**Hand-over note: small gripper for a pick-and-place builder**

The customer builds compact pick-and-place robots that set small parts into fixtures. They need a pneumatic two-finger angular gripper that carries their own fingers. Volume is 3,000 a year.

**Work**
- Parts weigh up to 0.2 kg. Grip is 45 N at the jaw tips at 6 bar with the jaws parallel, both jaws added together.
- Their fingers weigh up to 30 g each and reach up to 32 mm below the body.
- Both jaws must keep the same angle. Each swings 10°: 8° outside parallel, and 2° inside for undersize parts.
- Closing and opening take 0.1 s each at most.
- Each jaw tip must also take 5 N sideways and 3 N downward.
- On release, the part must be pressed home with at least 2 N, followed over at least 2.5 mm.
- Duty is one cycle every two seconds over two shifts.

**Fit**
- At most 40 g, 55 mm tall, 22 mm thick, and 42 mm wide over the open jaws, without fingers.
- One line of filtered air, 4 to 7 bar, comes through their 3/2 valve to an M3 fitting on top. Venting it must release the part.
- Mounting is by two M3 screws 10.4 mm apart, 4 mm below the top, or by two more 14.4 mm apart and 17.6 mm lower.
- Each finger takes two M3 screws 6 mm apart, the first 5 mm from the jaw tip.
- It must accept a 4 mm inductive switch that reports closed jaws.
- Surroundings are 5 to 90 °C, sometimes damp; IP20 is enough.

**Our side**
We make small automation components. The tool room can take on four new dedicated tools for this size, and assembly is by hand at one bench.

## Design

### What 45 N at the tips asks for

Two finger screws need a jaw that stands 16 mm out of the body. With the pivot 4 mm inside, the tip is 20 mm from it. Both jaws together need 45 × 20 = 0.9 N m, or 0.45 N m each.

A finger that reaches 32 mm below the body works at 36 mm: 450 / 36 = 12.5 N a side. Two dry faces at a friction of 0.15 hold 3.75 N. The part weighs 1.96 N, and whatever presses it home at release also pushes on it while it is held, with at least 2 N. Plain faces don't hold that, so the longest fingers need shaped tips.

The duty is 1,800 × 16 × 250 = 7 million cycles a year, so the pivots and the faces where the drive bears on the jaws must be metal.

### Fitting the drive into 22 mm

| Question | Taken | Rejected | Why it loses |
|---|---|---|---|
| Drive | two 10 mm pistons, back to back in a cross bore | one upright piston on the inner arms | 1.43 N m on 12 mm arms needs 119 N, a 15.9 mm bore at 6 bar; with 2 mm walls and 2 mm for each leg of the pressure piece it is 24 mm thick |
| Equal angles | teeth on the inner arms | independent jaws | pistons in one chamber don't share travel equally, so the part would drift |
| Jaw tooling | one jaw with a tooth and a fork | left and right jaws | a fifth tool |
| Opening | spring | air | there is only one line |
| Body | moulded PPS-GF40 | aluminium, same shape | 8.2 cm³ weighs 22.2 g instead of 13.6 g; the gripper reaches 43.2 g |

The pistons push the levers outward, 15.2 mm above the pivots. The levers also keep the pistons in, so there are no end caps or rods.

### Torque that is left at each jaw

Each piston has 78.5 mm², so 47 N at 6 bar and 55 N at 7 bar.

- Piston at parallel: 47.1 × 15.2 = 0.72 N m
- Return spring: 15.5 × 10 = 0.16 N m
- Seal drag, estimated at 2.5 N: 0.04 N m
- Pivot and bore friction, estimated: 0.04 N m

About 0.48 N m remains against 0.45. The margin is thin and needs a test.

### A bore that is moulded, never cut

PPS-GF40 doesn't swell in damp air, so the bore keeps its size. Two polished cores meet under the port. The seals start 2.4 mm from that joint and never cross it. The bore is held to 10 −0.03/+0.07 and the piston is 9.9 mm.

A 5 mm boss on each piston's back leaves 1.2 mm between the flanges when they meet, so air can enter. Each stroke is 2.7 mm. At the end of it, the skirt stops 0.2 mm short of the switch bore.

The piston's R6 nose bears on the lever with 55 N, a contact pressure of about 1.5 GPa between steel faces. Both nose and lever strip are therefore hardened.

### Two springs through one pair of arms

The return spring stands in a pocket under the bore and presses on a ridge across each arm, 10 mm from the pivot. It is 8.0 mm long open and 6.25 mm shut, and solid at 5.5 mm. A pocket 0.8 mm shallower would drive it solid. It gives 20 to 34 N, which sends each piston home with 6 N at the end of opening, against 2 to 3 N of seal drag.

The pressure piece is a stirrup that clips over the body. If its spring stood on the arms, it would push the jaws shut, against the return spring. It passes instead through a 3.6 mm gap between tooth and fork to a brass guide under the bore, and gives 2.6 to 3.8 N over 3.2 mm.

### When one finger hits first

The mesh then carries the other piston, and most with the jaws open, where the piston's lever is 16.4 mm: (55 × 16.4 − 10 × 10.3 − 80 for friction) / 12 = 60 N. It falls on module 1.5 stub teeth with 0.6 mm root radii. I estimate 66 MPa at the fork's root with the jaws open, still to be tested. Whether PPS-GF40 bears that for 7 million cycles a year at 90 °C isn't shown: its fatigue data must settle it, or the prongs must get thicker. On the blocked jaw, piston, finger and the teeth's spreading force add up to 55 + 72 + 22 = 149 N sideways. With about 68 N upright, its pivot carries some 165 N, a mean of 6.6 MPa on the 3 × 8.3 mm bush.

The lever is weakest just above its hub: about 600 N mm on 40 mm⁴, with the outer face 2.6 mm from the neutral axis, gives 39 MPa, which needs the same check.

### Pieces

Four dedicated tools cover the three mouldings and the strip.

| Piece | Material | Made by |
|---|---|---|
| Housing | PPS-GF40 | moulded round its inserts with four slides; pin holes drilled and reamed |
| Jaw, 2 | PPS-GF40 | moulded round bush and strip with three slides |
| Pressure piece | acetal | moulded; its legs must flex |
| Piston, 2 | stainless 420 | turned, hardened |
| Lever strip, 2 | stainless 420 | stamped, bent soft, hardened |
| Pivot pin, 2 | stainless 304 | turned; tail rolled over at assembly |
| Pivot bush, 2 | phosphor bronze | turned, reamed |
| Mounting sleeve, 2; port insert; spring guide | brass C360 | turned |
| Return and pressure springs | stainless 301 | coiled |
| Sensor clamp, 2 | polyurethane | cut from tube |
| Type plate | aluminium 5052 | laser-cut, anodised |

The 10 × 7 × 2.1 nitrile lip seals are bought.

### Air and switches

The M3 insert opens into a 2.5 mm passage between the pistons. The gripper has no cable of its own. Two 4.1 mm bores take switches that look down on the strips' top legs, and an elastic tube in a cross hole grips each switch.

### Closing it up at the bench

1. Spring guide and sensor clamps go into the housing.
2. Greased pistons go in from each side, then the return spring from below.
3. The right jaw comes from below against the spring and is pinned. The left jaw slides in from the side, into mesh, and is pinned.
4. The pressure piece snaps on from below with its spring. The type plate is glued last.

The stirrup unclips by hand. Changing a seal or jaw means drilling off a pin's rim and fitting a new pin.

### Against the brief

| Target | Verdict |
|---|---|
| 45 N at 6 bar | not proven: about 48 N on paper is only 7% over, with drag and friction estimated; to be tested, and if it falls short, the return spring must be softer or the bore larger |
| 0.2 kg part | missed with plain fingertips at the longest reach: weight and pressure piece take 1.96 + 3.8 = 5.8 N, against 3.75 N of friction; at 4 bar about half the grip is left, and plain fingers fail at the jaw tips too; shaped tips are needed |
| 8° + 2° swing | met: pistons meet when open, pads stop the arms when shut |
| Equal angles | met within the teeth's 0.25 mm backlash, about 1.2° |
| 0.1 s each way with 30 g fingers; 7 million cycles a year; 5 to 90 °C, sometimes damp | to be tested |
| 5 N and 3 N at a tip | met: 5 × 20 / 8.3 = 12 N at each end of the bush, and 1.5 N from the 3 N, small beside the 165 / 2 = 82 N there when a finger is blocked |
| Press home 2 N over 2.5 mm | missed for parts whose top is held more than 5.4 mm below the body: they need an extension on the pressing face, and its length and fixing have to be worked out from the customer's parts and fingers; the model doesn't have it yet; parts held higher get 2.6 N or more over up to 3.2 mm |
| 40 g | met: about 35 g from the volumes |
| 55 × 22 × 42 mm | met: 48.1 tall, 20 thick, 37.5 wide with jaws open |
| One air line, release on venting | met on paper, 6 N against 2 to 3 N of seal drag; to be tested |
| Upper screws, finger screws | met for hole sizes and places; they clamp bare PPS-GF40, so a torque whose preload lasts at 90 °C has to be worked out, or sleeves added; a plate on the upper screws must end within 8.4 mm of the top or be stepped, as the body below stands 1.6 mm proud |
| Lower screws | met only if the plate is relieved for the stirrup's legs, which stand 2 mm proud, or the stirrup is off; the plate must go on the back, as the pin heads stand 0.25 mm proud in front; the mounting sleeves run flush to the back face, since a 2.5 mm nut pocket there would leave the clamping load to the plastic; the nuts sit in front |
| Switch for closed jaws | to be tested: the strip covers only about 45% of the switch's face; it can't tell a gripped part from empty jaws |
| IP20 | to be tested |
| Four tools | met |

Lost air drops the part, and a moving robot can throw its 0.2 kg at someone. Before the gripper runs, the supply needs a non-return valve ahead of the 3/2 valve, and the robot a guard that also covers a torn hose or a 3/2 valve that loses its current. Both belong to the customer's robot, so the mounting sheet in each box, still to be written, must demand them and forbid running the gripper without them. The customer has yet to confirm both.

Two more weak spots stay open. The switch has no depth stop and is set by hand: the sheet must give a depth that clears the strip, or the bore needs a stop. The mounting sleeves are thin, so their screws are limited to 0.5 N m; that puts about 830 N on 3.5 mm² of brass, or 240 MPa, to be checked against the yield strength of the bar we buy.

design.py (build123d, millimetres) builds the pieces and their assembly, and ends with product, the parts list, where each made piece names the folder of its shop programs. Its other words: bodies: what moves as one, the first standing still; joins: how the copies of a body hold; joints: a tree, each at 0 in the pose drawn; stops: copies that meet at the end of a range; couples: gears, screws, belts and cables; followers: pushed along until they touch; springs: their two ends; order: each copy with the way it comes from, and how far; show: about six seconds of the product at work; stands: false if it is held, hung or bolted down; mounted: what a wall, door or bench holds; set: formed after fitting; part_of: the larger machine; carries: the load of its use; yearly: how many are made in a year; spec: the ratings, loads, sizes and flows of such a product; drives: what moves each axis; tools: tool points with their payload; tolerances: datums, sizes and fits that matter, by piece.

FILE: design.py
"""Single-acting pneumatic angular gripper, size 32, with its sprung pressure piece.

Air at the M3 port drives two pistons apart. They push the jaws' levers outward, so the finger seats swing in.
A tooth and a fork on each inner arm keep both jaws at one angle, and a spring on those arms opens them again.
The pressure piece has a spring of its own, which passes between the arms to a seat on the housing.
"""

from math import acos, cos, pi, radians, sin, sqrt, tan

from build123d import *


DRAFT = 0.5  # degrees, on long moulded faces
POCKET_DRAFT = 2  # degrees, in shallow pockets
LEAD_IN = 0.3  # chamfer at the mouths of seats
INSIDE_R = 0.4  # in the corners of the guide recesses and cored pockets

# Housing: its origin is the middle of the port face, and drops are measured down from there
WIDTH, THICK, HEIGHT = 32, 16, 32
HEAD_THICK, HEAD_HEIGHT = 12.8, 8.4
EDGE_R, SLOT_EDGE_R = 0.8, 0.5
SLOT_W = 8.6  # at the bottom face
BORE_DROP = 12.8
BORE_D = 10  # moulded to size on polished cores, so the seals run on the resin skin
ARCH_D = 10.4  # the bore's mouths, wide enough to pass the seals' lips
BORE_LEAD = 0.7  # cone from the arch into the bore
WEB_W, WEB_DROP, WEB_R = 20.4, 24.4, 2  # the block between the cheeks that holds the bore
PAD_PITCH, PAD_W, PAD_H, PAD_FLANK = 11.2, 2.4, 0.8, 30  # closing stops, half sunk in the web, with flanks at 30 degrees
SPRING_POCKET_D, SPRING_POCKET_DEPTH = 8.3, 5.6  # deep enough to keep the return spring clear of solid
PEG_D, PEG_L = 2.4, 2.5  # in the pocket's roof: it centres the spring guide
PASSAGE_D = 2.5
M3_CLEAR, HEAD_SEAT_D = 3.4, 5.8  # clearance hole and head seat for ISO 4762 M3, whose head is 5.5, or 5.68 knurled
MOUNT_PITCH, MOUNT_DROP, MOUNT_SEAT_DEPTH = 10.4, 4, 0.1
SLEEVE_PITCH, SLEEVE_DROP = 14.4, MOUNT_DROP + 17.6
NUT_FLATS, NUT_DEPTH = 5.5, 2.5  # front pockets for ISO 4032 M3 nuts
SENSOR_D, SENSOR_PITCH = 4.1, 25  # for 4 mm inductive switches
CLAMP_HOLE_D, CLAMP_PITCH = 3, 20
CLAMP_LEAD, CLAMP_STOP_L = 0.2, 0.8  # the hole's lead-in, and a collar in it that stops the clamp
CLAMP_SEAT_D, CLAMP_FUNNEL = 2.2, 1  # beside the switch the hole narrows toward its inner side
CLAMP_SEAT_PITCH = CLAMP_PITCH - CLAMP_HOLE_D + CLAMP_SEAT_D
GUIDE_W, GUIDE_DROP, GUIDE_L, GUIDE_DEPTH, GUIDE_R = 6.6, 17.5, 12.1, 1.6, 0.6
PIVOT_PITCH, PIVOT_DROP = 24, 28
PLATE_L, PLATE_W, PLATE_T, PLATE_DROP, PLATE_GAP = 20, 5, 0.5, 13.4, 0.2
EJECTOR_D, EJECTOR_DEPTH, EJECTOR_PITCH, EJECTOR_DROP = 3, 0.05, 27, 12.5

# Jaw: its origin is the pivot, +x is outward, and it is built parallel to the housing
OPEN_ANGLE, SHUT_ANGLE = 8, 2  # degrees outside and inside parallel
JAW_W, JAW_T, JAW_L = 8, 4.8, 20
JAW_BACK = (WIDTH - PIVOT_PITCH) / 2
JAW_FACE = JAW_BACK - JAW_T
JAW_EDGE_R = 0.3  # round the finger seat
FINGER_HOLE_END, FINGER_HOLE_PITCH, FINGER_SEAT_DEPTH, FINGER_ROOT_R = 5, 6, 0.25, 1
LEVER_L = 17.2
LEVER_KNEE, LEVER_ROOT_R = 8.5, 2.5  # the lever thickens from here down to the arm
ARM_TOP, ARM_UNDER = 3, 3.9  # from the pivot; the underside lies level when the jaw is open
ARM_CORE_X, ARM_CORE_L, ARM_CORE_W, ARM_CORE_R, ARM_CORE_FLOOR = -5.1, 2.6, 3, 1, -1
SEAT_REACH, SEAT_TOP, SEAT_R = 10, 2.6, 2  # a rounded ridge across the arm carries the return spring
SEAT_START, SEAT_RISE, SEAT_FALL = 7.4, 12, 3  # its recess begins here; degrees up to the ridge and down from it
FLUTES_W, RIB_W, FLUTE_R, FLUTE_TOP, FLUTE_END = 5, 1, 1.6, 16, -6
FLUTE_FLOOR, FLUTE_ROOT_FLOOR, HUB_R = 2, 1.8, 3.5
MODULE, PRESSURE_ANGLE, BACKLASH = 1.5, 20, 0.25
PITCH_R = PIVOT_PITCH / 2
ADDENDUM, DEDENDUM = 1.3, 1.6  # stub teeth
TIP_R, ROOT_R, FLANK_R = PITCH_R + ADDENDUM, PITCH_R - DEDENDUM, PITCH_R - MODULE / 3
TOOTH_LEAN, TOOTH_FLARE = 1, 6  # degrees: above the arm's line, and of the tooth's foot
MESH_FILLET = 0.4 * MODULE  # root radius of the tooth and of the fork's prongs
FORK_REACH = 12.6
MESH_GAP, MESH_GAP_END, MESH_GAP_R = 3.6, 9.8, 1.5  # the pressure spring passes between tooth and fork

# Lever strip: hardened wear plate for the piston, and target for a sensor.
# Its short top leg lies beside the switch while the jaws are open, and under it from half way to shut:
# a normally open switch reports "closed", and a normally closed one "open"
STRIP_T, STRIP_W, STRIP_BEND_R = 0.3, 3.8, 0.5
STRIP_SPAN, STRIP_TOP_LEG, STRIP_LOW_LEG = 7, 1.2, 1.4
STRIP_HOOK = 10  # degrees past square: the lower leg anchors the strip in the moulding
STRIP_PLACE = Pos(0, 0, LEVER_L - STRIP_SPAN / 2)

# Piston and seal
PISTON_PLAY, PISTON_L = 0.1, 9.5  # the two meet back to back as the open stop
PISTON_D = BORE_D - PISTON_PLAY
BOSS_D, BOSS_L = 5, 0.6  # keeps the chamber open under the port
FLANGE_L, FLANGE_CHAMFER = 1.4, 0.3
SKIRT_L = 3  # the outer flange takes the lever's side load, and stops short of the switch
GROOVE_D, GROOVE_L = 7, 2.5  # groove for a 10 x 7 x 2.1 low-friction pneumatic lip ring
NOSE_D, NOSE_R, PISTON_ROOT_R = 4.8, 6, 0.5
SEAL_L, SEAL_HEEL, SEAL_LIP, SEAL_RELIEF, SEAL_CHAMFER = 2.1, 1, 0.4, 0.1, 0.3
SEAL_SQUEEZE = 0.1  # of each lip: together 12% of the free section
BORE_LIMITS, PISTON_FIT = [-0.03, 0.07], "js10"  # the lips stay squeezed when the lever presses a piston to one side

# Pivot pin: a shouldered rivet, tight in both cheeks
PIN_HOLE_D, PIN_PLAY = 3, 0.04  # reamed H7 in the front cheek and in the bush
PIN_D = PIN_HOLE_D - PIN_PLAY
PIN_KNURL_L, KNURL_OVER = 2.8, 0.03  # under the head: it bites into the front cheek
PIN_HEAD_D, PIN_HEAD_H, PIN_HEAD_SINK, PIN_HEAD_GAP, PIN_HEAD_CHAMFER = 5, 0.6, 0.4, 0.1, 0.1
PIN_PIP_D, PIN_PIP_H = 1.2, 0.05  # centre mark on the head
TAIL_HOLE_D, TAIL_OVER = 2.5, 0.02  # reamed H7 in the rear cheek
TAIL_D = TAIL_HOLE_D + TAIL_OVER
TAIL_BORE, TAIL_BORE_DEPTH = 1.7, 0.6  # the tail is hollow to this depth under its rim
RIM_D, RIM_H, RIM_R = 3.3, 0.4, 0.2  # rolled over after fitting
RIM_SEAT_D, RIM_SINK = 3.8, 0.5  # the rim lies below the back face
PIN_SHOULDER = 11.85  # from the head to the rear cheek: it keeps the cheeks off the bush
PIN_GRIP = THICK - PIN_HEAD_SINK - RIM_SINK

# Moulded-in bushes, sleeves and port insert
BUSH_D, BUSH_L = 5, 8.3  # longer than the jaw is wide, so it takes the side thrust
BUSH_BAND = (5.3, 5)  # diameter and length of its knurl
SLEEVE_BORE, SLEEVE_D, SLEEVE_L = 3.2, 4, THICK - NUT_DEPTH  # from the nut to the back face, where the plate bears
SLEEVE_BAND = (3.85, 9.5)  # a waist locks it in, and thickens the web round it
BAND_RAMP, TUBE_CHAMFER = 0.4, 0.1
PORT_D, PORT_PITCH = 3, 0.5  # M3 air port
INSERT_NECK = (3.8, 0.5)  # diameter and length
INSERT_KNURL, INSERT_GROOVE, INSERT_FOOT = (4.8, 2), (4, 0.8), (4.4, 0.9)
INSERT_STEPS = (INSERT_NECK, INSERT_KNURL, INSERT_GROOVE, INSERT_FOOT)
INSERT_L = sum(length for _, length in INSERT_STEPS)

# Sensor clamp: stiff polyurethane tube; it stands 0.2 into the way of a 4 mm switch, which slides past it and is gripped
CLAMP_D, CLAMP_BORE, CLAMP_L = 2.3, 1.3, 6  # calibrated to +-0.05 outside

# Pressure piece: standard supply, it clips into the guide recesses. Its origin is the middle of its pressing face
PUSHER_W, PUSHER_SPAN, PUSHER_H, PUSHER_TRAVEL, PUSHER_R = 6.4, 20, 19.2, 3.2, 1.2
PUSHER_EDGE_R = 0.4
PUSHER_GAP = 0.1  # between each leg and the housing, and under its shoe
BRIDGE_H = GUIDE_DROP + PUSHER_H - HEIGHT
RELIEF_W, RELIEF_DEPTH = 1.6, 1.2  # lets the legs spread
HOOK_L = GUIDE_L - PUSHER_TRAVEL
HOOK_DEPTH, HOOK_RAMP = 0.8, 1.6  # at the catch, and the lead-in at the tip
SHOE_L = 2.5  # the hook deepens to a shoe that slides on the floor of the recess
CUP_D, CUP_FLOOR = 3.6, 1.2  # seat of the pressure spring
CORING_W, CORING_L, CORING_PITCH, CORING_R = 4.2, 2.2, 8.8, 0.7

# Springs: wire, outer diameter, active coils, free length
RETURN_SPRING = dict(wire=1, outer=7.8, active_coils=3.5, free_length=10.5)  # ground ends; 20 N open and 34 N shut, at 710 MPa
PRESSURE_SPRING = dict(wire=0.35, outer=3.2, active_coils=16, free_length=21.5)  # 2.6 N out and 3.8 N in, at 750 MPa

# Spring guide: its body centres the return spring, and its shoulder and stem carry the pressure spring
POST_D, POST_L = 5.5, 5.8
STEM_D, STEM_L = 2.3, 7.4
SOCKET_D, SOCKET_DEPTH = 2.5, 2.8  # a slip fit on the housing's peg: the pressure spring keeps it home

# Places in the product: the parallel jaw tips are at z = 0
PIVOT_Z = JAW_L
TOP_Z = PIVOT_Z + PIVOT_DROP
BORE_Z = TOP_Z - BORE_DROP
PUSHER_Z = TOP_Z - GUIDE_DROP - PUSHER_H - PUSHER_TRAVEL
SPRING_ROOF_Z = TOP_Z - WEB_DROP + SPRING_POCKET_DEPTH
DOWN = (Align.CENTER, Align.CENTER, Align.MAX)
UP = (Align.CENTER, Align.CENTER, Align.MIN)


def slope(angle):
    return tan(radians(angle))


def arm_top(x, opened):
    """Height over the pivot of the arm's upper face, at x from the centre line."""
    tilt = opened + DRAFT
    return ARM_TOP / cos(radians(tilt)) - (PITCH_R - x) * slope(tilt)


def spring_seat(opened):
    """Distance from the centre line, and height over the pivot, of the ridge that carries the return spring."""
    tilt = radians(opened)
    return PITCH_R - SEAT_REACH * cos(tilt) - SEAT_TOP * sin(tilt), SEAT_TOP * cos(tilt) - SEAT_REACH * sin(tilt)


def piston_back(opened):
    """Distance of a piston's back from the centre line while its nose bears on the lever strip."""
    nose_centre = PITCH_R - (STRIP_T + NOSE_R) / cos(radians(opened)) - (BORE_Z - PIVOT_Z) * slope(opened)
    return nose_centre + NOSE_R - PISTON_L


BORE_PROFILE = [  # half of it: distance from the centre line, and radius
    (0, 0), (WIDTH / 2, 0), (WIDTH / 2, ARCH_D / 2 + (WIDTH - WEB_W) / 2 * slope(DRAFT)),
    (WEB_W / 2, ARCH_D / 2), (WEB_W / 2 - BORE_LEAD, BORE_D / 2), (0, BORE_D / 2),
]
STROKE = piston_back(-SHUT_ANGLE) - piston_back(OPEN_ANGLE)
RETURN_SEAT_X, RETURN_SEAT_Z = spring_seat(OPEN_ANGLE)[0], PIVOT_Z + spring_seat(OPEN_ANGLE)[1]
RETURN_FITTED = SPRING_ROOF_Z - RETURN_SEAT_Z
PRESSURE_SEAT_Z = SPRING_ROOF_Z - POST_L
PRESSURE_FITTED = PRESSURE_SEAT_Z - PUSHER_Z - CUP_FLOOR


def pair(pitch, level):
    """Two places in a sketch, one each side of the centre line."""
    return Locations((-pitch / 2, level), (pitch / 2, level))


def both_faces(thickness):
    """Sketch planes on the front and the back of the housing, each looking outward."""
    return [Plane((0, side * thickness / 2, 0), x_dir=(-side, 0, 0), z_dir=(0, side, 0)) for side in (-1, 1)]


def banded_rod(diameter, length, band):
    """The outside of a bush or sleeve, along z about its middle; the band keys it into the moulding."""
    band_d, band_l = band
    with BuildPart() as rod:
        with BuildSketch(Plane.XZ):
            Polygon(
                (0, 0), (band_d / 2, 0), (band_d / 2, band_l / 2), (diameter / 2, band_l / 2 + BAND_RAMP), (diameter / 2, length / 2), (0, length / 2),
                align=None,
            )
            mirror(about=Plane.XZ)
        revolve(axis=Axis.Z)
    return rod.part


def make_housing():
    sleeve_room = banded_rod(SLEEVE_D, SLEEVE_L, SLEEVE_BAND)
    with BuildPart() as housing:
        # Body, and the thinner head with the port
        with Locations((0, 0, -HEAD_HEIGHT)):
            Box(WIDTH, THICK, HEIGHT - HEAD_HEIGHT, align=DOWN)
        fillet(housing.edges(), EDGE_R)
        with BuildPart() as head:
            Box(WIDTH, HEAD_THICK, BORE_DROP, align=DOWN)
            fillet(head.edges(), EDGE_R)

        # Jaw slot round the web, whose two pads stop the arms when nothing is gripped
        with BuildPart(mode=Mode.SUBTRACT):
            with BuildSketch(Plane.YZ) as slot:
                with Locations((0, -HEIGHT)):
                    Trapezoid(SLOT_W, HEIGHT - BORE_DROP, 90 - DRAFT, align=(Align.CENTER, Align.MIN))
            extrude(amount=WIDTH / 2, both=True)
            with BuildSketch(Plane.XZ) as web:
                with Locations((0, -WEB_DROP)):
                    Trapezoid(WEB_W, WEB_DROP, 90 + DRAFT, align=(Align.CENTER, Align.MIN))
                fillet(web.vertices().group_by(Axis.Y)[0], WEB_R)
                for side in (-1, 1):
                    with Locations(Pos(side * PAD_PITCH / 2, arm_top(PAD_PITCH / 2, -SHUT_ANGLE) - PIVOT_DROP) * Rot(0, 0, side * (DRAFT - SHUT_ANGLE))):
                        Trapezoid(PAD_W, PAD_H, 90 + PAD_FLANK, align=(Align.CENTER, Align.MIN))
            extrude(amount=THICK / 2, both=True, mode=Mode.SUBTRACT)
            with BuildPart():  # lead-in of the spring pocket, between the cheeks
                with Locations((0, 0, -WEB_DROP)):
                    Cone(SPRING_POCKET_D / 2 + LEAD_IN, SPRING_POCKET_D / 2 - LEAD_IN, 2 * LEAD_IN, align=UP)
                extrude(slot.sketch, amount=WIDTH / 2, both=True, mode=Mode.INTERSECT)
        cheeks = [face for face in housing.faces() if abs(face.center().Y) < SLOT_W / 2 and abs(face.normal_at().Y) > 0.99]
        rims = [edge for face in cheeks for edge in face.edges() if abs(edge.center().X) > WIDTH / 2 - EDGE_R or edge.center().Z < EDGE_R - HEIGHT]
        fillet(rims, SLOT_EDGE_R)

        # Cylinder bore, with a lead-in cone and an arch at each end
        with BuildSketch(Plane.XY.offset(-BORE_DROP)):
            Polygon(*BORE_PROFILE, align=None)
            mirror(about=Plane.YZ)
        revolve(axis=Axis((0, 0, -BORE_DROP), (1, 0, 0)), mode=Mode.SUBTRACT)

        # Pocket of the return spring, with the peg for the spring guide
        with BuildSketch(Plane.XY.offset(-WEB_DROP)):
            Circle(SPRING_POCKET_D / 2)
        extrude(amount=SPRING_POCKET_DEPTH, taper=DRAFT, mode=Mode.SUBTRACT)
        with BuildPart() as peg:
            with Locations((0, 0, SPRING_POCKET_DEPTH - WEB_DROP)):
                Cylinder(PEG_D / 2, PEG_L, align=DOWN)
            chamfer(peg.edges().sort_by(Axis.Z)[0], LEAD_IN)

        # Port face: room of the moulded-in insert, air passage and sensor bores
        drop = 0
        for diameter, length in INSERT_STEPS:
            with Locations((0, 0, -drop)):
                Cylinder(diameter / 2, length, align=DOWN, mode=Mode.SUBTRACT)
            drop += length
        with BuildSketch():
            Circle(PASSAGE_D / 2)
            with pair(SENSOR_PITCH, 0):
                Circle(SENSOR_D / 2)
        extrude(amount=-BORE_DROP, mode=Mode.SUBTRACT)

        # Cross holes: the sensor clamps', each with a funnel into its seat and a collar behind it, and the upper mounting
        cross_hole, clamp_seat = (CLAMP_PITCH, CLAMP_HOLE_D), (CLAMP_SEAT_PITCH, CLAMP_SEAT_D)
        funnel = -CLAMP_L / 2 - CLAMP_FUNNEL
        for start, way, (pitch, diameter) in ((funnel, 1, cross_hole), (CLAMP_L / 2, 1, clamp_seat), (CLAMP_L / 2 + CLAMP_STOP_L, -1, cross_hole)):
            with BuildSketch(Plane.XZ.offset(-start)):
                with pair(pitch, -MOUNT_DROP):
                    Circle(diameter / 2 - start * slope(DRAFT))
            extrude(amount=way * CLAMP_L, taper=-DRAFT, mode=Mode.SUBTRACT)
        for side in (-1, 1):
            for y, (pitch, diameter) in ((funnel, cross_hole), (-CLAMP_L / 2, clamp_seat)):
                with BuildSketch(Plane.XZ.offset(-y)):
                    with Locations((side * pitch / 2, -MOUNT_DROP)):
                        Circle(diameter / 2 - y * slope(DRAFT))
            loft(mode=Mode.SUBTRACT)
        with BuildSketch(Plane.XZ):
            with pair(CLAMP_SEAT_PITCH, -MOUNT_DROP):
                Circle(CLAMP_BORE / 2)
            with pair(MOUNT_PITCH, -MOUNT_DROP):
                Circle(M3_CLEAR / 2)
        extrude(amount=THICK / 2, both=True, mode=Mode.SUBTRACT)
        with BuildSketch(*both_faces(HEAD_THICK)):
            with pair(MOUNT_PITCH, -MOUNT_DROP):
                Circle(HEAD_SEAT_D / 2)
        extrude(amount=-MOUNT_SEAT_DEPTH, mode=Mode.SUBTRACT)

        # Nut pockets in front; on both faces, guide recess with its ledge, and type plate recess
        with BuildSketch(both_faces(THICK)[0]):
            with pair(SLEEVE_PITCH, -SLEEVE_DROP):
                RegularPolygon(NUT_FLATS / 2 + NUT_DEPTH * slope(POCKET_DRAFT), 6, major_radius=False, rotation=30)
        extrude(amount=-NUT_DEPTH, taper=POCKET_DRAFT, mode=Mode.SUBTRACT)
        with BuildSketch(*both_faces(THICK)):
            with Locations((0, -GUIDE_DROP - GUIDE_L / 2)):
                RectangleRounded(GUIDE_W, GUIDE_L, GUIDE_R)
        extrude(amount=-GUIDE_DEPTH, mode=Mode.SUBTRACT)
        for floor in both_faces(THICK - 2 * GUIDE_DEPTH):
            fillet(housing.faces().sort_by_distance(floor.from_local_coords((0, -SLEEVE_DROP)))[0].edges(), INSIDE_R)
        with BuildSketch(*both_faces(THICK)):
            with Locations((0, -PLATE_DROP)):
                SlotOverall(PLATE_L + 2 * PLATE_GAP, PLATE_W + 2 * PLATE_GAP)
        extrude(amount=-PLATE_T, mode=Mode.SUBTRACT)

        # Ejector marks
        for thickness, places in ((HEAD_THICK, Locations((0, -MOUNT_DROP))), (THICK, pair(EJECTOR_PITCH, -EJECTOR_DROP))):
            with BuildSketch(both_faces(thickness)[1]):
                with Locations(*places.local_locations):
                    Circle(EJECTOR_D / 2)
            extrude(amount=-EJECTOR_DEPTH, mode=Mode.SUBTRACT)

        # Room of the moulded-in sleeves, which end flush with the back face
        with Locations(Plane.XZ.offset(-NUT_DEPTH / 2)):
            with pair(SLEEVE_PITCH, -SLEEVE_DROP):
                add(sleeve_room, mode=Mode.SUBTRACT)

        # Pivot holes: the seats of the pins' heads in front, and of their rims behind
        front, back = both_faces(THICK)
        for face, hole, seat, sink in ((front, PIN_HOLE_D, PIN_HEAD_D + PIN_HEAD_GAP, PIN_HEAD_SINK), (back, TAIL_HOLE_D, RIM_SEAT_D, RIM_SINK)):
            with Locations(face):
                with pair(PIVOT_PITCH, -PIVOT_DROP):
                    CounterBoreHole(hole / 2, seat / 2, sink, depth=THICK / 2)

        # Lead-ins: pins and clamps enter from the front
        for pitch, y, drop, size in ((PIVOT_PITCH, PIN_HEAD_SINK - THICK / 2, PIVOT_DROP, LEAD_IN), (CLAMP_PITCH, -HEAD_THICK / 2, MOUNT_DROP, CLAMP_LEAD)):
            circles = housing.edges().filter_by(GeomType.CIRCLE)
            mouths = [(side * pitch / 2, y, -drop) for side in (-1, 1)]
            chamfer([circles.filter_by(lambda edge: (edge.arc_center - mouth).length < size).sort_by(SortBy.RADIUS)[0] for mouth in mouths], size)
    return housing.part


def flank(radius, side, gap=False):
    """A point on the involute flank of the tooth, or of the fork's gap; side is 1 above its middle and -1 below."""
    involute = lambda angle: tan(angle) - angle
    pressure = radians(PRESSURE_ANGLE)
    roll = involute(acos(PITCH_R * cos(pressure) / radius)) - involute(pressure)
    extra = roll + BACKLASH / 4 / PITCH_R
    half = pi * MODULE / 4 / PITCH_R + (extra if gap else -extra)
    angle = radians(TOOTH_LEAN) + side * half
    return Vector(-radius * cos(angle), radius * sin(angle))


def tooth_outline(gap=False):
    """Outline of the tooth on a strip of its arm, or of the gap that takes the other jaw's tooth; both have rounded roots."""
    reach = TIP_R + gap * MODULE / 3
    with BuildSketch() as tooth:
        with BuildLine():
            feet, tips = [], []
            for side in (1, -1):
                start, middle, tip = (flank(radius, side, gap) for radius in (FLANK_R, (FLANK_R + reach) / 2, reach))
                run = -ROOT_R - start.X
                foot = start + Vector(run, run * slope(side * TOOTH_FLARE * (-1 if gap else 1) - TOOTH_LEAN))
                Line(foot, start)
                ThreePointArc(start, middle, tip)
                feet.append(foot)
                tips.append(tip)
            Line(*feet)
            Line(*tips)
        make_face()
        if not gap:
            with Locations((feet[0] + feet[1]) / 2):
                Rectangle(MESH_FILLET, (feet[0] - feet[1]).length + 2 * MESH_FILLET, align=(Align.MIN, Align.CENTER))
        fillet([tooth.vertices().sort_by_distance(foot)[0] for foot in feet], MESH_FILLET)
    return tooth.sketch


def make_jaw():
    arm_under = lambda x: -ARM_UNDER / cos(radians(OPEN_ANGLE)) - x * slope(OPEN_ANGLE)
    arm_over = lambda x: ARM_TOP + x * slope(DRAFT)
    seat = lambda x: SEAT_TOP - abs(x + SEAT_REACH) * slope(SEAT_RISE if x > -SEAT_REACH else SEAT_FALL)
    strip, bush_room = make_lever_strip(), banded_rod(BUSH_D, BUSH_L, BUSH_BAND)
    with BuildPart() as jaw:
        # Finger seat, lever, and inner arm with the return spring's seat
        with BuildSketch(Plane.XZ) as outline:
            finger_root, lever_root = (JAW_FACE, arm_under(JAW_FACE)), (JAW_FACE, arm_over(JAW_FACE))
            Polygon(
                (JAW_BACK, -JAW_L), (JAW_BACK, LEVER_L), (0, LEVER_L), (0, LEVER_KNEE), lever_root,
                (-SEAT_START, arm_over(-SEAT_START)), *[(-x, seat(-x)) for x in (SEAT_START, SEAT_REACH, ROOT_R)],
                (-ROOT_R, arm_under(-ROOT_R)), finger_root, (JAW_FACE, JAW_T * slope(DRAFT) - JAW_L),
                align=None,
            )
            for corner, radius in ((finger_root, FINGER_ROOT_R), (lever_root, LEVER_ROOT_R), ((0, LEVER_L), STRIP_BEND_R), ((-SEAT_REACH, SEAT_TOP), SEAT_R)):
                fillet(outline.vertices().sort_by_distance(corner)[0], radius)
        extrude(amount=JAW_W / 2, both=True)

        # Tooth on the front half of the arm and fork on the back half, so one jaw serves for both sides
        with BuildSketch(Plane.XZ):
            add(tooth_outline())
        extrude(amount=JAW_W / 2)
        with BuildSketch(Plane.XZ):
            Polygon(*[(x, seat(x)) for x in (-ROOT_R, -FORK_REACH)], *[(x, arm_under(x)) for x in (-FORK_REACH, -ROOT_R)], align=None)
            add(tooth_outline(gap=True), mode=Mode.SUBTRACT)
        extrude(amount=-JAW_W / 2)

        # The sides draw in from the outer face, and a gap parts tooth and fork
        with BuildSketch() as plan:
            with Locations((JAW_BACK, 0)):
                Trapezoid(JAW_W, JAW_BACK + TIP_R, 90 - DRAFT, rotation=90, align=(Align.CENTER, Align.MIN))
            with Locations((-TIP_R, 0)):
                Trapezoid(MESH_GAP, TIP_R - MESH_GAP_END, 90 - DRAFT, rotation=-90, align=(Align.CENTER, Align.MIN), mode=Mode.SUBTRACT)
            fillet(plan.vertices().filter_by_position(Axis.X, -ROOT_R, -SEAT_START), MESH_GAP_R)
        extrude(amount=JAW_L, both=True, mode=Mode.INTERSECT)
        finger_face = jaw.faces().sort_by_distance((JAW_FACE, 0, -JAW_L / 2))[0]
        fillet(finger_face.edges().sort_by(Axis.Z)[:3], JAW_EDGE_R)

        # Two flutes with a rib between them; their floor steps round the hub
        with BuildPart(mode=Mode.SUBTRACT):
            with BuildSketch(Plane.YZ.offset(JAW_BACK)):
                with Locations((0, (FLUTE_TOP + FLUTE_END) / 2)):
                    RectangleRounded(FLUTES_W, FLUTE_TOP - FLUTE_END, FLUTE_R)
                    Rectangle(RIB_W, FLUTE_TOP - FLUTE_END, mode=Mode.SUBTRACT)
            extrude(amount=-JAW_BACK, taper=DRAFT)
            with BuildSketch(Plane.XZ):
                Polygon(
                    (JAW_FACE, -JAW_L), (FLUTE_ROOT_FLOOR, -JAW_L), (FLUTE_ROOT_FLOOR, HUB_R), (FLUTE_FLOOR, LEVER_KNEE), (FLUTE_FLOOR, LEVER_L), (JAW_FACE, LEVER_L),
                    align=None,
                )
                Circle(HUB_R)
            extrude(amount=JAW_W / 2, both=True, mode=Mode.SUBTRACT)

        # Finger holes with their head seats
        with Locations(Plane.YZ.offset(JAW_BACK)):
            with Locations(*[(0, FINGER_HOLE_END + k * FINGER_HOLE_PITCH - JAW_L) for k in range(2)]):
                CounterBoreHole(M3_CLEAR / 2, HEAD_SEAT_D / 2, FINGER_SEAT_DEPTH, depth=JAW_T)

        # The arm is cored out from above
        with BuildSketch(Plane.XY.offset(LEVER_KNEE)):
            with Locations((ARM_CORE_X, 0)):
                RectangleRounded(ARM_CORE_L, ARM_CORE_W, ARM_CORE_R)
        extrude(amount=ARM_CORE_FLOOR - LEVER_KNEE, taper=DRAFT, mode=Mode.SUBTRACT)
        fillet(jaw.faces().sort_by_distance((ARM_CORE_X, 0, ARM_CORE_FLOOR))[0].edges(), INSIDE_R)

        # Room of the moulded-in bush and strip
        with Locations(Plane.XZ):
            add(bush_room, mode=Mode.SUBTRACT)
        with Locations(STRIP_PLACE):
            add(strip, mode=Mode.SUBTRACT)
    return jaw.part


def make_lever_strip():
    """A channel: its web faces the piston and its top leg the sensor. The origin is the middle of the web's inner face."""
    half = STRIP_SPAN / 2
    hook = (STRIP_LOW_LEG * cos(radians(STRIP_HOOK)), STRIP_LOW_LEG * sin(radians(STRIP_HOOK)) - half)
    with BuildPart() as strip:
        with BuildSketch(Plane.XZ):
            with BuildLine():
                FilletPolyline(hook, (0, -half), (0, half), (STRIP_TOP_LEG, half), radius=STRIP_BEND_R)
                offset(amount=STRIP_T, side=Side.LEFT)
            make_face()
        extrude(amount=STRIP_W / 2, both=True)
    return strip.part


def make_piston():
    """A spool along z, from its back at z = 0 to its crowned nose."""
    groove = BOSS_L + FLANGE_L
    shoulder = groove + GROOVE_L + SKIRT_L
    crown = PISTON_L - NOSE_R + sqrt(NOSE_R**2 - (NOSE_D / 2) ** 2)
    with BuildPart() as piston:
        with BuildSketch(Plane.XZ) as section:
            with BuildLine():
                Polyline(
                    (0, PISTON_L), (0, 0), (BOSS_D / 2, 0), (BOSS_D / 2, BOSS_L), (PISTON_D / 2, BOSS_L), (PISTON_D / 2, groove),
                    (GROOVE_D / 2, groove), (GROOVE_D / 2, groove + GROOVE_L), (PISTON_D / 2, groove + GROOVE_L),
                    (PISTON_D / 2, shoulder), (NOSE_D / 2, shoulder), (NOSE_D / 2, crown),
                )
                RadiusArc((NOSE_D / 2, crown), (0, PISTON_L), -NOSE_R)
            make_face()
            chamfer(section.vertices().group_by(Axis.X)[-1], FLANGE_CHAMFER)
            for root in ((BOSS_D / 2, BOSS_L), (GROOVE_D / 2, groove), (GROOVE_D / 2, groove + GROOVE_L), (NOSE_D / 2, shoulder)):
                fillet(section.vertices().sort_by_distance(root)[0], PISTON_ROOT_R)
        revolve(axis=Axis.Z)
    return piston.part


def make_piston_seal():
    """A lip ring as it is before fitting, its lips at z = 0 toward the air."""
    inner, outer = GROOVE_D / 2 - SEAL_SQUEEZE, BORE_D / 2 + SEAL_SQUEEZE
    middle, fold = (inner + outer) / 2, SEAL_L - SEAL_HEEL
    with BuildPart() as seal:
        with BuildSketch(Plane.XZ):
            Polygon(
                (inner, 0), (inner + SEAL_LIP, 0), (middle - SEAL_LIP / 2, fold), (middle + SEAL_LIP / 2, fold), (outer - SEAL_LIP, 0), (outer, 0),
                (BORE_D / 2 - SEAL_RELIEF, fold), (BORE_D / 2 - SEAL_RELIEF, SEAL_L),
                (GROOVE_D / 2 + SEAL_CHAMFER, SEAL_L), (GROOVE_D / 2, SEAL_L - SEAL_CHAMFER), (GROOVE_D / 2, fold),
                align=None,
            )
        revolve(axis=Axis.Z)
    return seal.part


def make_pivot_pin(rolled=True):
    """The underside of the head is at z = 0, and the shank points to -z. Until it is rolled, the rim is more of the hollow tail."""
    rim_h = RIM_H if rolled else RIM_H * (RIM_D**2 - TAIL_BORE**2) / (TAIL_D**2 - TAIL_BORE**2)
    with BuildPart() as pin:
        Cylinder(PIN_D / 2, PIN_SHOULDER, align=DOWN)
        Cylinder(TAIL_D / 2, PIN_GRIP, align=DOWN)
        with Locations((0, 0, -PIN_GRIP)):
            Cylinder((RIM_D if rolled else TAIL_D) / 2, rim_h, align=DOWN)
        fillet(pin.edges().sort_by(Axis.Z)[0], RIM_R)
        Cylinder((PIN_HOLE_D + KNURL_OVER) / 2, PIN_KNURL_L, align=DOWN)
        Cylinder(PIN_HEAD_D / 2, PIN_HEAD_H, align=UP)
        chamfer(pin.edges().sort_by(Axis.Z)[-1], PIN_HEAD_CHAMFER)
        Cylinder(PIN_PIP_D / 2, PIN_HEAD_H + PIN_PIP_H, align=UP)
        with Locations((0, 0, TAIL_BORE_DEPTH - PIN_GRIP)):
            Cylinder(TAIL_BORE / 2, TAIL_BORE_DEPTH + rim_h, align=DOWN, mode=Mode.SUBTRACT)
    return pin.part


def moulded_in_tube(diameter, bore, length, band):
    """A bush or sleeve; either end may go onto the mould's pin first."""
    rod = banded_rod(diameter, length, band)
    with BuildPart() as tube:
        add(rod)
        Hole(bore / 2)
        chamfer(tube.edges().filter_by(GeomType.CIRCLE).group_by(SortBy.RADIUS)[0], TUBE_CHAMFER)
    return tube.part


def make_pivot_bush():
    return moulded_in_tube(BUSH_D, PIN_HOLE_D, BUSH_L, BUSH_BAND)


def make_mounting_sleeve():
    return moulded_in_tube(SLEEVE_D, SLEEVE_BORE, SLEEVE_L, SLEEVE_BAND)


def make_spring_guide():
    """The face that bears on the pocket's roof is at z = 0, and the stem points to -z."""
    with BuildPart() as guide:
        Cylinder(POST_D / 2, POST_L, align=DOWN)
        chamfer(guide.edges().sort_by(Axis.Z)[0], LEAD_IN)
        Cylinder(STEM_D / 2, POST_L + STEM_L, align=DOWN)
        chamfer(guide.edges().sort_by(Axis.Z)[0], LEAD_IN)
        CounterSinkHole(SOCKET_D / 2, SOCKET_D / 2 + LEAD_IN, depth=SOCKET_DEPTH, counter_sink_angle=90)
    return guide.part


def make_port_insert():
    """Its mouth is at z = 0. The knurl holds it against turning, and the neck and groove against pulling out."""
    with BuildPart() as insert:
        drop = 0
        for diameter, length in INSERT_STEPS:
            with Locations((0, 0, -drop)):
                Cylinder(diameter / 2, length, align=DOWN)
            drop += length
        Hole(PORT_D / 2)
    return insert.part


def make_sensor_clamp():
    """An elastic hollow pin that stands into the sensor bore and grips the switch."""
    with BuildPart() as clamp:
        Cylinder(CLAMP_D / 2, CLAMP_L)
        Hole(CLAMP_BORE / 2)
    return clamp.part


def make_pressure_piece():
    leg, catch = THICK / 2 + PUSHER_GAP, PUSHER_H - HOOK_L
    shoe = leg - GUIDE_DEPTH
    with BuildPart() as pusher:
        # Stirrup: a bridge and two legs, whose hooks run in the guide recesses and catch on their ledges
        with BuildSketch(Plane.YZ):
            Polygon(
                (0, 0), (PUSHER_SPAN / 2, 0), (PUSHER_SPAN / 2, PUSHER_H), (leg, PUSHER_H),
                (shoe, PUSHER_H - HOOK_RAMP), (shoe, PUSHER_H - HOOK_RAMP - SHOE_L), (leg - HOOK_DEPTH, catch), (leg, catch), (leg, BRIDGE_H), (0, BRIDGE_H),
                align=None,
            )
            with Locations((leg - RELIEF_W / 2, BRIDGE_H)):
                SlotOverall(2 * RELIEF_DEPTH, RELIEF_W, rotation=90, mode=Mode.SUBTRACT)
            mirror(about=Plane.YZ)
        extrude(amount=PUSHER_W / 2, both=True, taper=DRAFT)
        outer = pusher.edges().filter_by(lambda edge: abs(edge.center().X) > PUSHER_W / 4).group_by(Axis.Y)
        fillet(outer[0] + outer[-1], PUSHER_R)
        fillet(pusher.edges().filter_by(lambda edge: edge.center().Z < PUSHER_GAP and abs(edge.center().X) > PUSHER_GAP), PUSHER_EDGE_R)
        fillet(pusher.edges().filter_by(lambda edge: edge.center().Z > PUSHER_H - PUSHER_GAP and abs(edge.center().Y) > leg + PUSHER_GAP), PUSHER_EDGE_R)

        # The hooks' corners are rounded like those of the recesses, so the hooks lie flat on the ledges
        fillet(pusher.edges().filter_by(lambda edge: abs(edge.center().Z - catch) < PUSHER_GAP and abs(edge.center().X) > PUSHER_W / 3), GUIDE_R)

        # The shoes' edges are bevelled to clear the blends of the recesses
        with BuildSketch(Plane.XY.offset(catch)):
            with GridLocations(PUSHER_W, 2 * shoe, 2, 2):
                RegularPolygon(INSIDE_R, 4)
        extrude(amount=HOOK_L, mode=Mode.SUBTRACT)

        # The bridge is cored from above: a cup for the spring, and a pocket each side of it
        with BuildSketch(Plane.XY.offset(BRIDGE_H)):
            Circle(CUP_D / 2)
            with GridLocations(0, CORING_PITCH, 1, 2):
                RectangleRounded(CORING_W, CORING_L, CORING_R)
        extrude(amount=CUP_FLOOR - BRIDGE_H, taper=DRAFT, mode=Mode.SUBTRACT)
        for side in (-1, 1):
            fillet(pusher.faces().sort_by_distance((0, side * CORING_PITCH / 2, CUP_FLOOR))[0].edges(), INSIDE_R)
        with Locations((0, 0, BRIDGE_H)):  # lead-in of the cup
            Cone(CUP_D / 2 - LEAD_IN, CUP_D / 2 + LEAD_IN, 2 * LEAD_IN, align=DOWN, mode=Mode.SUBTRACT)
    return pusher.part


def coil(spring, fitted):
    """The room that a compression spring takes as fitted."""
    with BuildPart() as tube:
        Cylinder(spring["outer"] / 2, fitted, align=UP)
        Hole(spring["outer"] / 2 - spring["wire"])
    return tube.part


def make_return_spring():
    return coil(RETURN_SPRING, RETURN_FITTED)


def make_pressure_spring():
    return coil(PRESSURE_SPRING, PRESSURE_FITTED)


def make_type_plate():
    with BuildPart() as plate:
        with BuildSketch():
            SlotOverall(PLATE_L, PLATE_W)
        extrude(amount=PLATE_T)
    return plate.part

if __name__ == "__main__":
    jaw, strip, bush, pin = make_jaw(), make_lever_strip(), make_pivot_bush(), make_pivot_pin()
    piston, seal, sleeve, clamp = make_piston(), make_piston_seal(), make_mounting_sleeve(), make_sensor_clamp()
    sides = [Rot(0, 0, 0), Rot(0, 0, 180)]  # right, left
    to_front = Rot(90, 0, 0)
    pivots = [side * Pos(PITCH_R, 0, PIVOT_Z) * Rot(0, -OPEN_ANGLE, 0) for side in sides]
    pistons = [side * Pos(piston_back(OPEN_ANGLE), 0, BORE_Z) * Rot(0, 90, 0) for side in sides]
    assembly = Compound(children=[
        Pos(0, 0, TOP_Z) * make_housing(),  # Housing-1
        Pos(0, 0, TOP_Z) * make_port_insert(),  # Port insert-1
        *[Pos(x, NUT_DEPTH / 2, TOP_Z - SLEEVE_DROP) * to_front * sleeve for x in (SLEEVE_PITCH / 2, -SLEEVE_PITCH / 2)],  # Mounting sleeve
        *[side * Pos(CLAMP_SEAT_PITCH / 2, 0, TOP_Z - MOUNT_DROP) * to_front * clamp for side in sides],  # Sensor clamp
        *[place * piston for place in pistons],  # Piston
        *[place * Pos(0, 0, BOSS_L + FLANGE_L + GROOVE_L - SEAL_L) * seal for place in pistons],  # Piston seal
        *[place * jaw for place in pivots],  # Jaw
        *[place * to_front * bush for place in pivots],  # Pivot bush
        *[place * STRIP_PLACE * strip for place in pivots],  # Lever strip
        *[Pos(x, PIN_HEAD_SINK - THICK / 2, PIVOT_Z) * to_front * pin for x in (PITCH_R, -PITCH_R)],  # Pivot pin
        Pos(0, 0, SPRING_ROOF_Z) * make_spring_guide(),  # Spring guide-1
        Pos(0, 0, RETURN_SEAT_Z) * make_return_spring(),  # Return spring-1
        Pos(0, 0, PUSHER_Z) * make_pressure_piece(),  # Pressure piece-1
        Pos(0, 0, PUSHER_Z + CUP_FLOOR) * make_pressure_spring(),  # Pressure spring-1
        Pos(0, PLATE_T - THICK / 2, TOP_Z - PLATE_DROP) * to_front * make_type_plate(),  # Type plate-1
    ])

SWING = OPEN_ANGLE + SHUT_ANGLE
GRIP_STROKE = piston_back(0) - piston_back(OPEN_ANGLE)
JAW_TIP = [PITCH_R + JAW_L * sin(radians(OPEN_ANGLE)), 0, PIVOT_Z - JAW_L * cos(radians(OPEN_ANGLE))]

product = {
    "name": "Pneumatic two-finger angular gripper, size 32",
    "yearly": 3000,
    "part_of": "pick-and-place robot",
    "stands": False,
    "mounted": ["Housing-1"],
    "pieces": {
        "Housing": {"folder": "housing", "material": "PPS-GF40", "finish": "#303032 plastic"},
        "Jaw": {"folder": "jaw", "material": "PPS-GF40", "finish": "#242426 plastic"},
        "Pressure piece": {"folder": "pressure_piece", "material": "acetal (POM)", "finish": "#2a2a2c plastic"},
        "Piston": {"folder": "piston", "material": "stainless steel 420", "finish": "stainless steel"},
        "Piston seal": {"bought": "pneumatic piston lip seal 10 x 7 x 2.1, NBR 70 Shore A, 10 bar", "material": "rubber NBR", "finish": "black rubber", "grams": 0.09},
        "Pivot pin": {"folder": "pivot_pin", "material": "stainless steel 304", "finish": "stainless steel", "set": True},
        "Pivot bush": {"folder": "pivot_bush", "material": "phosphor bronze", "finish": "bronze"},
        "Lever strip": {"folder": "lever_strip", "material": "stainless steel 420", "finish": "stainless steel"},
        "Mounting sleeve": {"folder": "mounting_sleeve", "material": "brass C360", "finish": "brass"},
        "Port insert": {
            "folder": "port_insert", "material": "brass C360", "finish": "brass",
            "threads": [{"male": False, "d": PORT_D, "pitch": PORT_PITCH, "from": [0, 0, 0], "to": [0, 0, -INSERT_L]}],
        },
        "Sensor clamp": {"folder": "sensor_clamp", "material": "TPU", "finish": "black rubber"},
        "Spring guide": {"folder": "spring_guide", "material": "brass C360", "finish": "brass"},
        "Return spring": {"folder": "return_spring", "material": "stainless spring steel 301", "finish": "stainless steel"},
        "Pressure spring": {"folder": "pressure_spring", "material": "stainless spring steel 301", "finish": "stainless steel"},
        "Type plate": {"folder": "type_plate", "material": "aluminium 5052-H32", "finish": "#1558b8 anodised aluminium"},
    },
    "tolerances": {
        "Housing": {"features": [{"at": [WEB_W / 4, BORE_D / 2, -BORE_DROP], "size": BORE_LIMITS, "ra": 0.4}]},
        "Piston": {"features": [  # flange, groove and skirt
            {"at": [diameter / 2, 0, BOSS_L + z], "size": PISTON_FIT, "ra": 0.8}
            for diameter, z in ((PISTON_D, FLANGE_L / 2), (GROOVE_D, FLANGE_L + GROOVE_L / 2), (PISTON_D, FLANGE_L + GROOVE_L + SKIRT_L / 2))
        ]},
    },
    "bodies": {
        "housing": ["Housing-1"],
        "right jaw": ["Jaw-1", "Pivot bush-1", "Lever strip-1"],
        # The return spring isn't fast to a jaw: it stands in its pocket and bears on both arms, this one and the right
        "left jaw": ["Jaw-2", "Pivot bush-2", "Lever strip-2", "Return spring-1"],
        "right piston": ["Piston-1", "Piston seal-1"],
        "left piston": ["Piston-2", "Piston seal-2"],
        "pressure piece": ["Pressure piece-1", "Pressure spring-1"],
    },
    "joins": [
        *[[insert, "Housing-1", "overmould"] for insert in ("Port insert-1", "Mounting sleeve-1", "Mounting sleeve-2")],
        *[[f"{piece}-{k}", f"Jaw-{k}", "overmould"] for piece in ("Pivot bush", "Lever strip") for k in (1, 2)],
        *[[f"{piece}-{k}", "Housing-1", "press"] for piece in ("Sensor clamp", "Pivot pin") for k in (1, 2)],
        *[[f"Pivot pin-{k}", "Housing-1", "stake"] for k in (1, 2)],
        ["Type plate-1", "Housing-1", "glue"],
        ["Pressure piece-1", "Housing-1", "snap"],  # the hooks snap over the ledges, and then slide freely in the recesses
    ],
    "joints": [
        {"name": "right jaw", "type": "hinge", "on": "housing", "moves": "right jaw", "at": [PITCH_R, 0, PIVOT_Z], "axis": [0, 1, 0], "range": [0, SWING]},
        {"name": "left jaw", "type": "hinge", "on": "housing", "moves": "left jaw", "at": [-PITCH_R, 0, PIVOT_Z], "axis": [0, 1, 0], "range": [-SWING, 0]},
        {"name": "right piston", "type": "slide", "on": "housing", "moves": "right piston", "at": [0, 0, BORE_Z], "axis": [1, 0, 0], "range": [0, STROKE]},
        {"name": "left piston", "type": "slide", "on": "housing", "moves": "left piston", "at": [0, 0, BORE_Z], "axis": [-1, 0, 0], "range": [0, STROKE]},
        {"name": "pressure piece", "type": "slide", "on": "housing", "moves": "pressure piece", "at": [0, 0, PUSHER_Z], "axis": [0, 0, 1], "range": [0, PUSHER_TRAVEL]},
    ],
    "couples": [{"follows": "left jaw", "drive": "right jaw", "ratio": -1, "between": ["Jaw-2", "Jaw-1"]}],
    "followers": [
        {"joint": "right jaw", "between": ["Lever strip-1", "Piston-1"], "toward": -1},  # the return spring keeps the lever on the piston
        {"joint": "left piston", "between": ["Piston-2", "Lever strip-2"], "toward": 1},  # it drives its lever just as the right one does
    ],
    "stops": [
        {"joint": "right jaw", "at": SWING, "between": ["Jaw-1", "Housing-1"]},
        {"joint": "left jaw", "at": -SWING, "between": ["Jaw-2", "Housing-1"]},
        {"joint": "right piston", "at": 0, "between": ["Piston-1", "Piston-2"]},
        {"joint": "pressure piece", "at": 0, "between": ["Pressure piece-1", "Housing-1"]},
        {"joint": "pressure piece", "at": PUSHER_TRAVEL, "between": ["Pressure piece-1", "Housing-1"]},
    ],
    "springs": [
        # Both jaws share the return spring's force, each on its ridge
        {"copy": "Return spring-1", "from": ["housing", [RETURN_SEAT_X, 0, SPRING_ROOF_Z]], "to": ["right jaw", [RETURN_SEAT_X, 0, RETURN_SEAT_Z]]},
        {"copy": "Pressure spring-1", "from": ["pressure piece", [0, 0, PUSHER_Z + CUP_FLOOR]], "to": ["housing", [0, 0, PRESSURE_SEAT_Z]]},
    ],
    # The supply is air from the host's 3/2 valve; there is no wiring, and venting the port opens the jaws:
    # the return spring pushes each piston home with 11 N at first and 6 N at the end, against 2 to 3 N of seal drag.
    # Each piston gives 47 N at 6 bar and 55 N at 7 bar. On levers of 15.2 the two make 1.43 N m at 6 bar,
    # of which the spring and friction leave about 1.0; the rating is 0.9 N m, or 45 N at the jaw tips.
    # The pistons share one chamber and both push, but the one driven freedom is listed on the right one
    "drives": [{"joint": "right piston", "by": ["Housing-1", "Piston-1"], "rated": 47, "peak": 55, "speed": 45}],
    "carries": [{"on": ["Jaw-1", "Jaw-2"], "newtons": 2}],
    "tools": [{"on": "Jaw-1", "at": [0, 0, 0], "payload_kg": 0.2}],  # the work hangs between both jaws
    "order": [
        {"put": ["Port insert-1", "Mounting sleeve-1", "Mounting sleeve-2"]},
        {"put": ["Housing-1"], "from": [0, 0, -1], "travel": 30},  # it is moulded round these inserts, not slid on
        {"put": ["Spring guide-1"], "from": [0, 0, -1], "travel": 20},
        {"put": ["Sensor clamp-1", "Sensor clamp-2"], "from": [0, -1, 0], "travel": 12},
        # Each seal is greased and stretched over its flange on a fitting cone
        {"group": "right piston", "steps": [{"put": ["Piston-1"]}, {"put": ["Piston seal-1"], "from": [1, 0, 0], "travel": 10}]},
        {"put": ["@right piston"], "from": [1, 0, 0], "travel": 20},
        {"group": "left piston", "steps": [{"put": ["Piston-2"]}, {"put": ["Piston seal-2"], "from": [-1, 0, 0], "travel": 10}]},
        {"put": ["@left piston"], "from": [-1, 0, 0], "travel": 20},
        {"put": ["Return spring-1"], "from": [0, 0, -1], "travel": 20},
        {"group": "right jaw", "steps": [
            {"put": ["Lever strip-1", "Pivot bush-1"]},
            {"put": ["Jaw-1"], "from": [1, 0, 0], "travel": 20},  # each jaw is moulded round its strip and bush, not slid on
        ]},
        {"put": ["@right jaw"], "path": [[1.5, 0, 0], [0, 0, -30]]},  # from below, so that its arm compresses the spring
        {"put": ["Pivot pin-1"], "from": [0, -1, 0], "travel": 20},
        {"group": "left jaw", "steps": [
            {"put": ["Lever strip-2", "Pivot bush-2"]},
            {"put": ["Jaw-2"], "from": [-1, 0, 0], "travel": 20},
        ]},
        {"put": ["@left jaw"], "from": [-1, 0, 0], "travel": 20},  # from the side, into mesh
        {"put": ["Pivot pin-2"], "from": [0, -1, 0], "travel": 20},
        {"group": "pressure piece", "steps": [{"put": ["Pressure piece-1"]}, {"put": ["Pressure spring-1"], "from": [0, 0, 1], "travel": 20}]},
        {"put": ["@pressure piece"], "from": [0, 0, -1], "travel": 25},
        {"put": ["Type plate-1"], "from": [0, -1, 0], "travel": 5},
    ],
    "show": [
        {"move": {"pressure piece": PUSHER_TRAVEL / 3}, "seconds": 0.7},  # it comes down on a part
        {"move": {"right piston": GRIP_STROKE, "pressure piece": PUSHER_TRAVEL * 0.8}, "seconds": 1.2},  # air closes the jaws to parallel
        {"move": {"right piston": STROKE, "pressure piece": PUSHER_TRAVEL}, "seconds": 0.6},  # and on through their clamping reserve
        {"move": {"right piston": STROKE}, "seconds": 0.7},
        {"move": {"right piston": 0, "pressure piece": 0}, "seconds": 3, "steady": True},  # vented, it lets go and pushes the part into its seat
    ],
    "spec": {
        "grams": 40,
        "size": [None, PUSHER_SPAN, TOP_Z],
        "ip": 20,
        "mates": [["Port insert-1", "M3"]],
        "work": [{"drive": "right piston", "by": "fluid", "out": "right jaw", "travel": SWING, "newtons": 450, "rated": 47}],
        "loads": [
            {"in": "Housing-1", "bar": 7},
            {"joint": "right jaw", "newton_metres": 0.45},
            {"joint": "left jaw", "newton_metres": 0.45},
            {"on": "Jaw-1", "newtons": 5, "way": [0, 1, 0], "at": JAW_TIP},  # Mx 0.1 N m
            {"on": "Jaw-1", "newtons": 3, "way": [0, 0, -1], "at": JAW_TIP},
        ],
        # The air has no outlet: it fills the chamber between the pistons, and leaves again by the port
        "flows": [{"of": "air", "bar": 6, "in": [0, 0, TOP_Z - 1], "out": [0, 0, BORE_Z + (BORE_D + BOSS_D) / 4], "bore": 1}],
    },
}
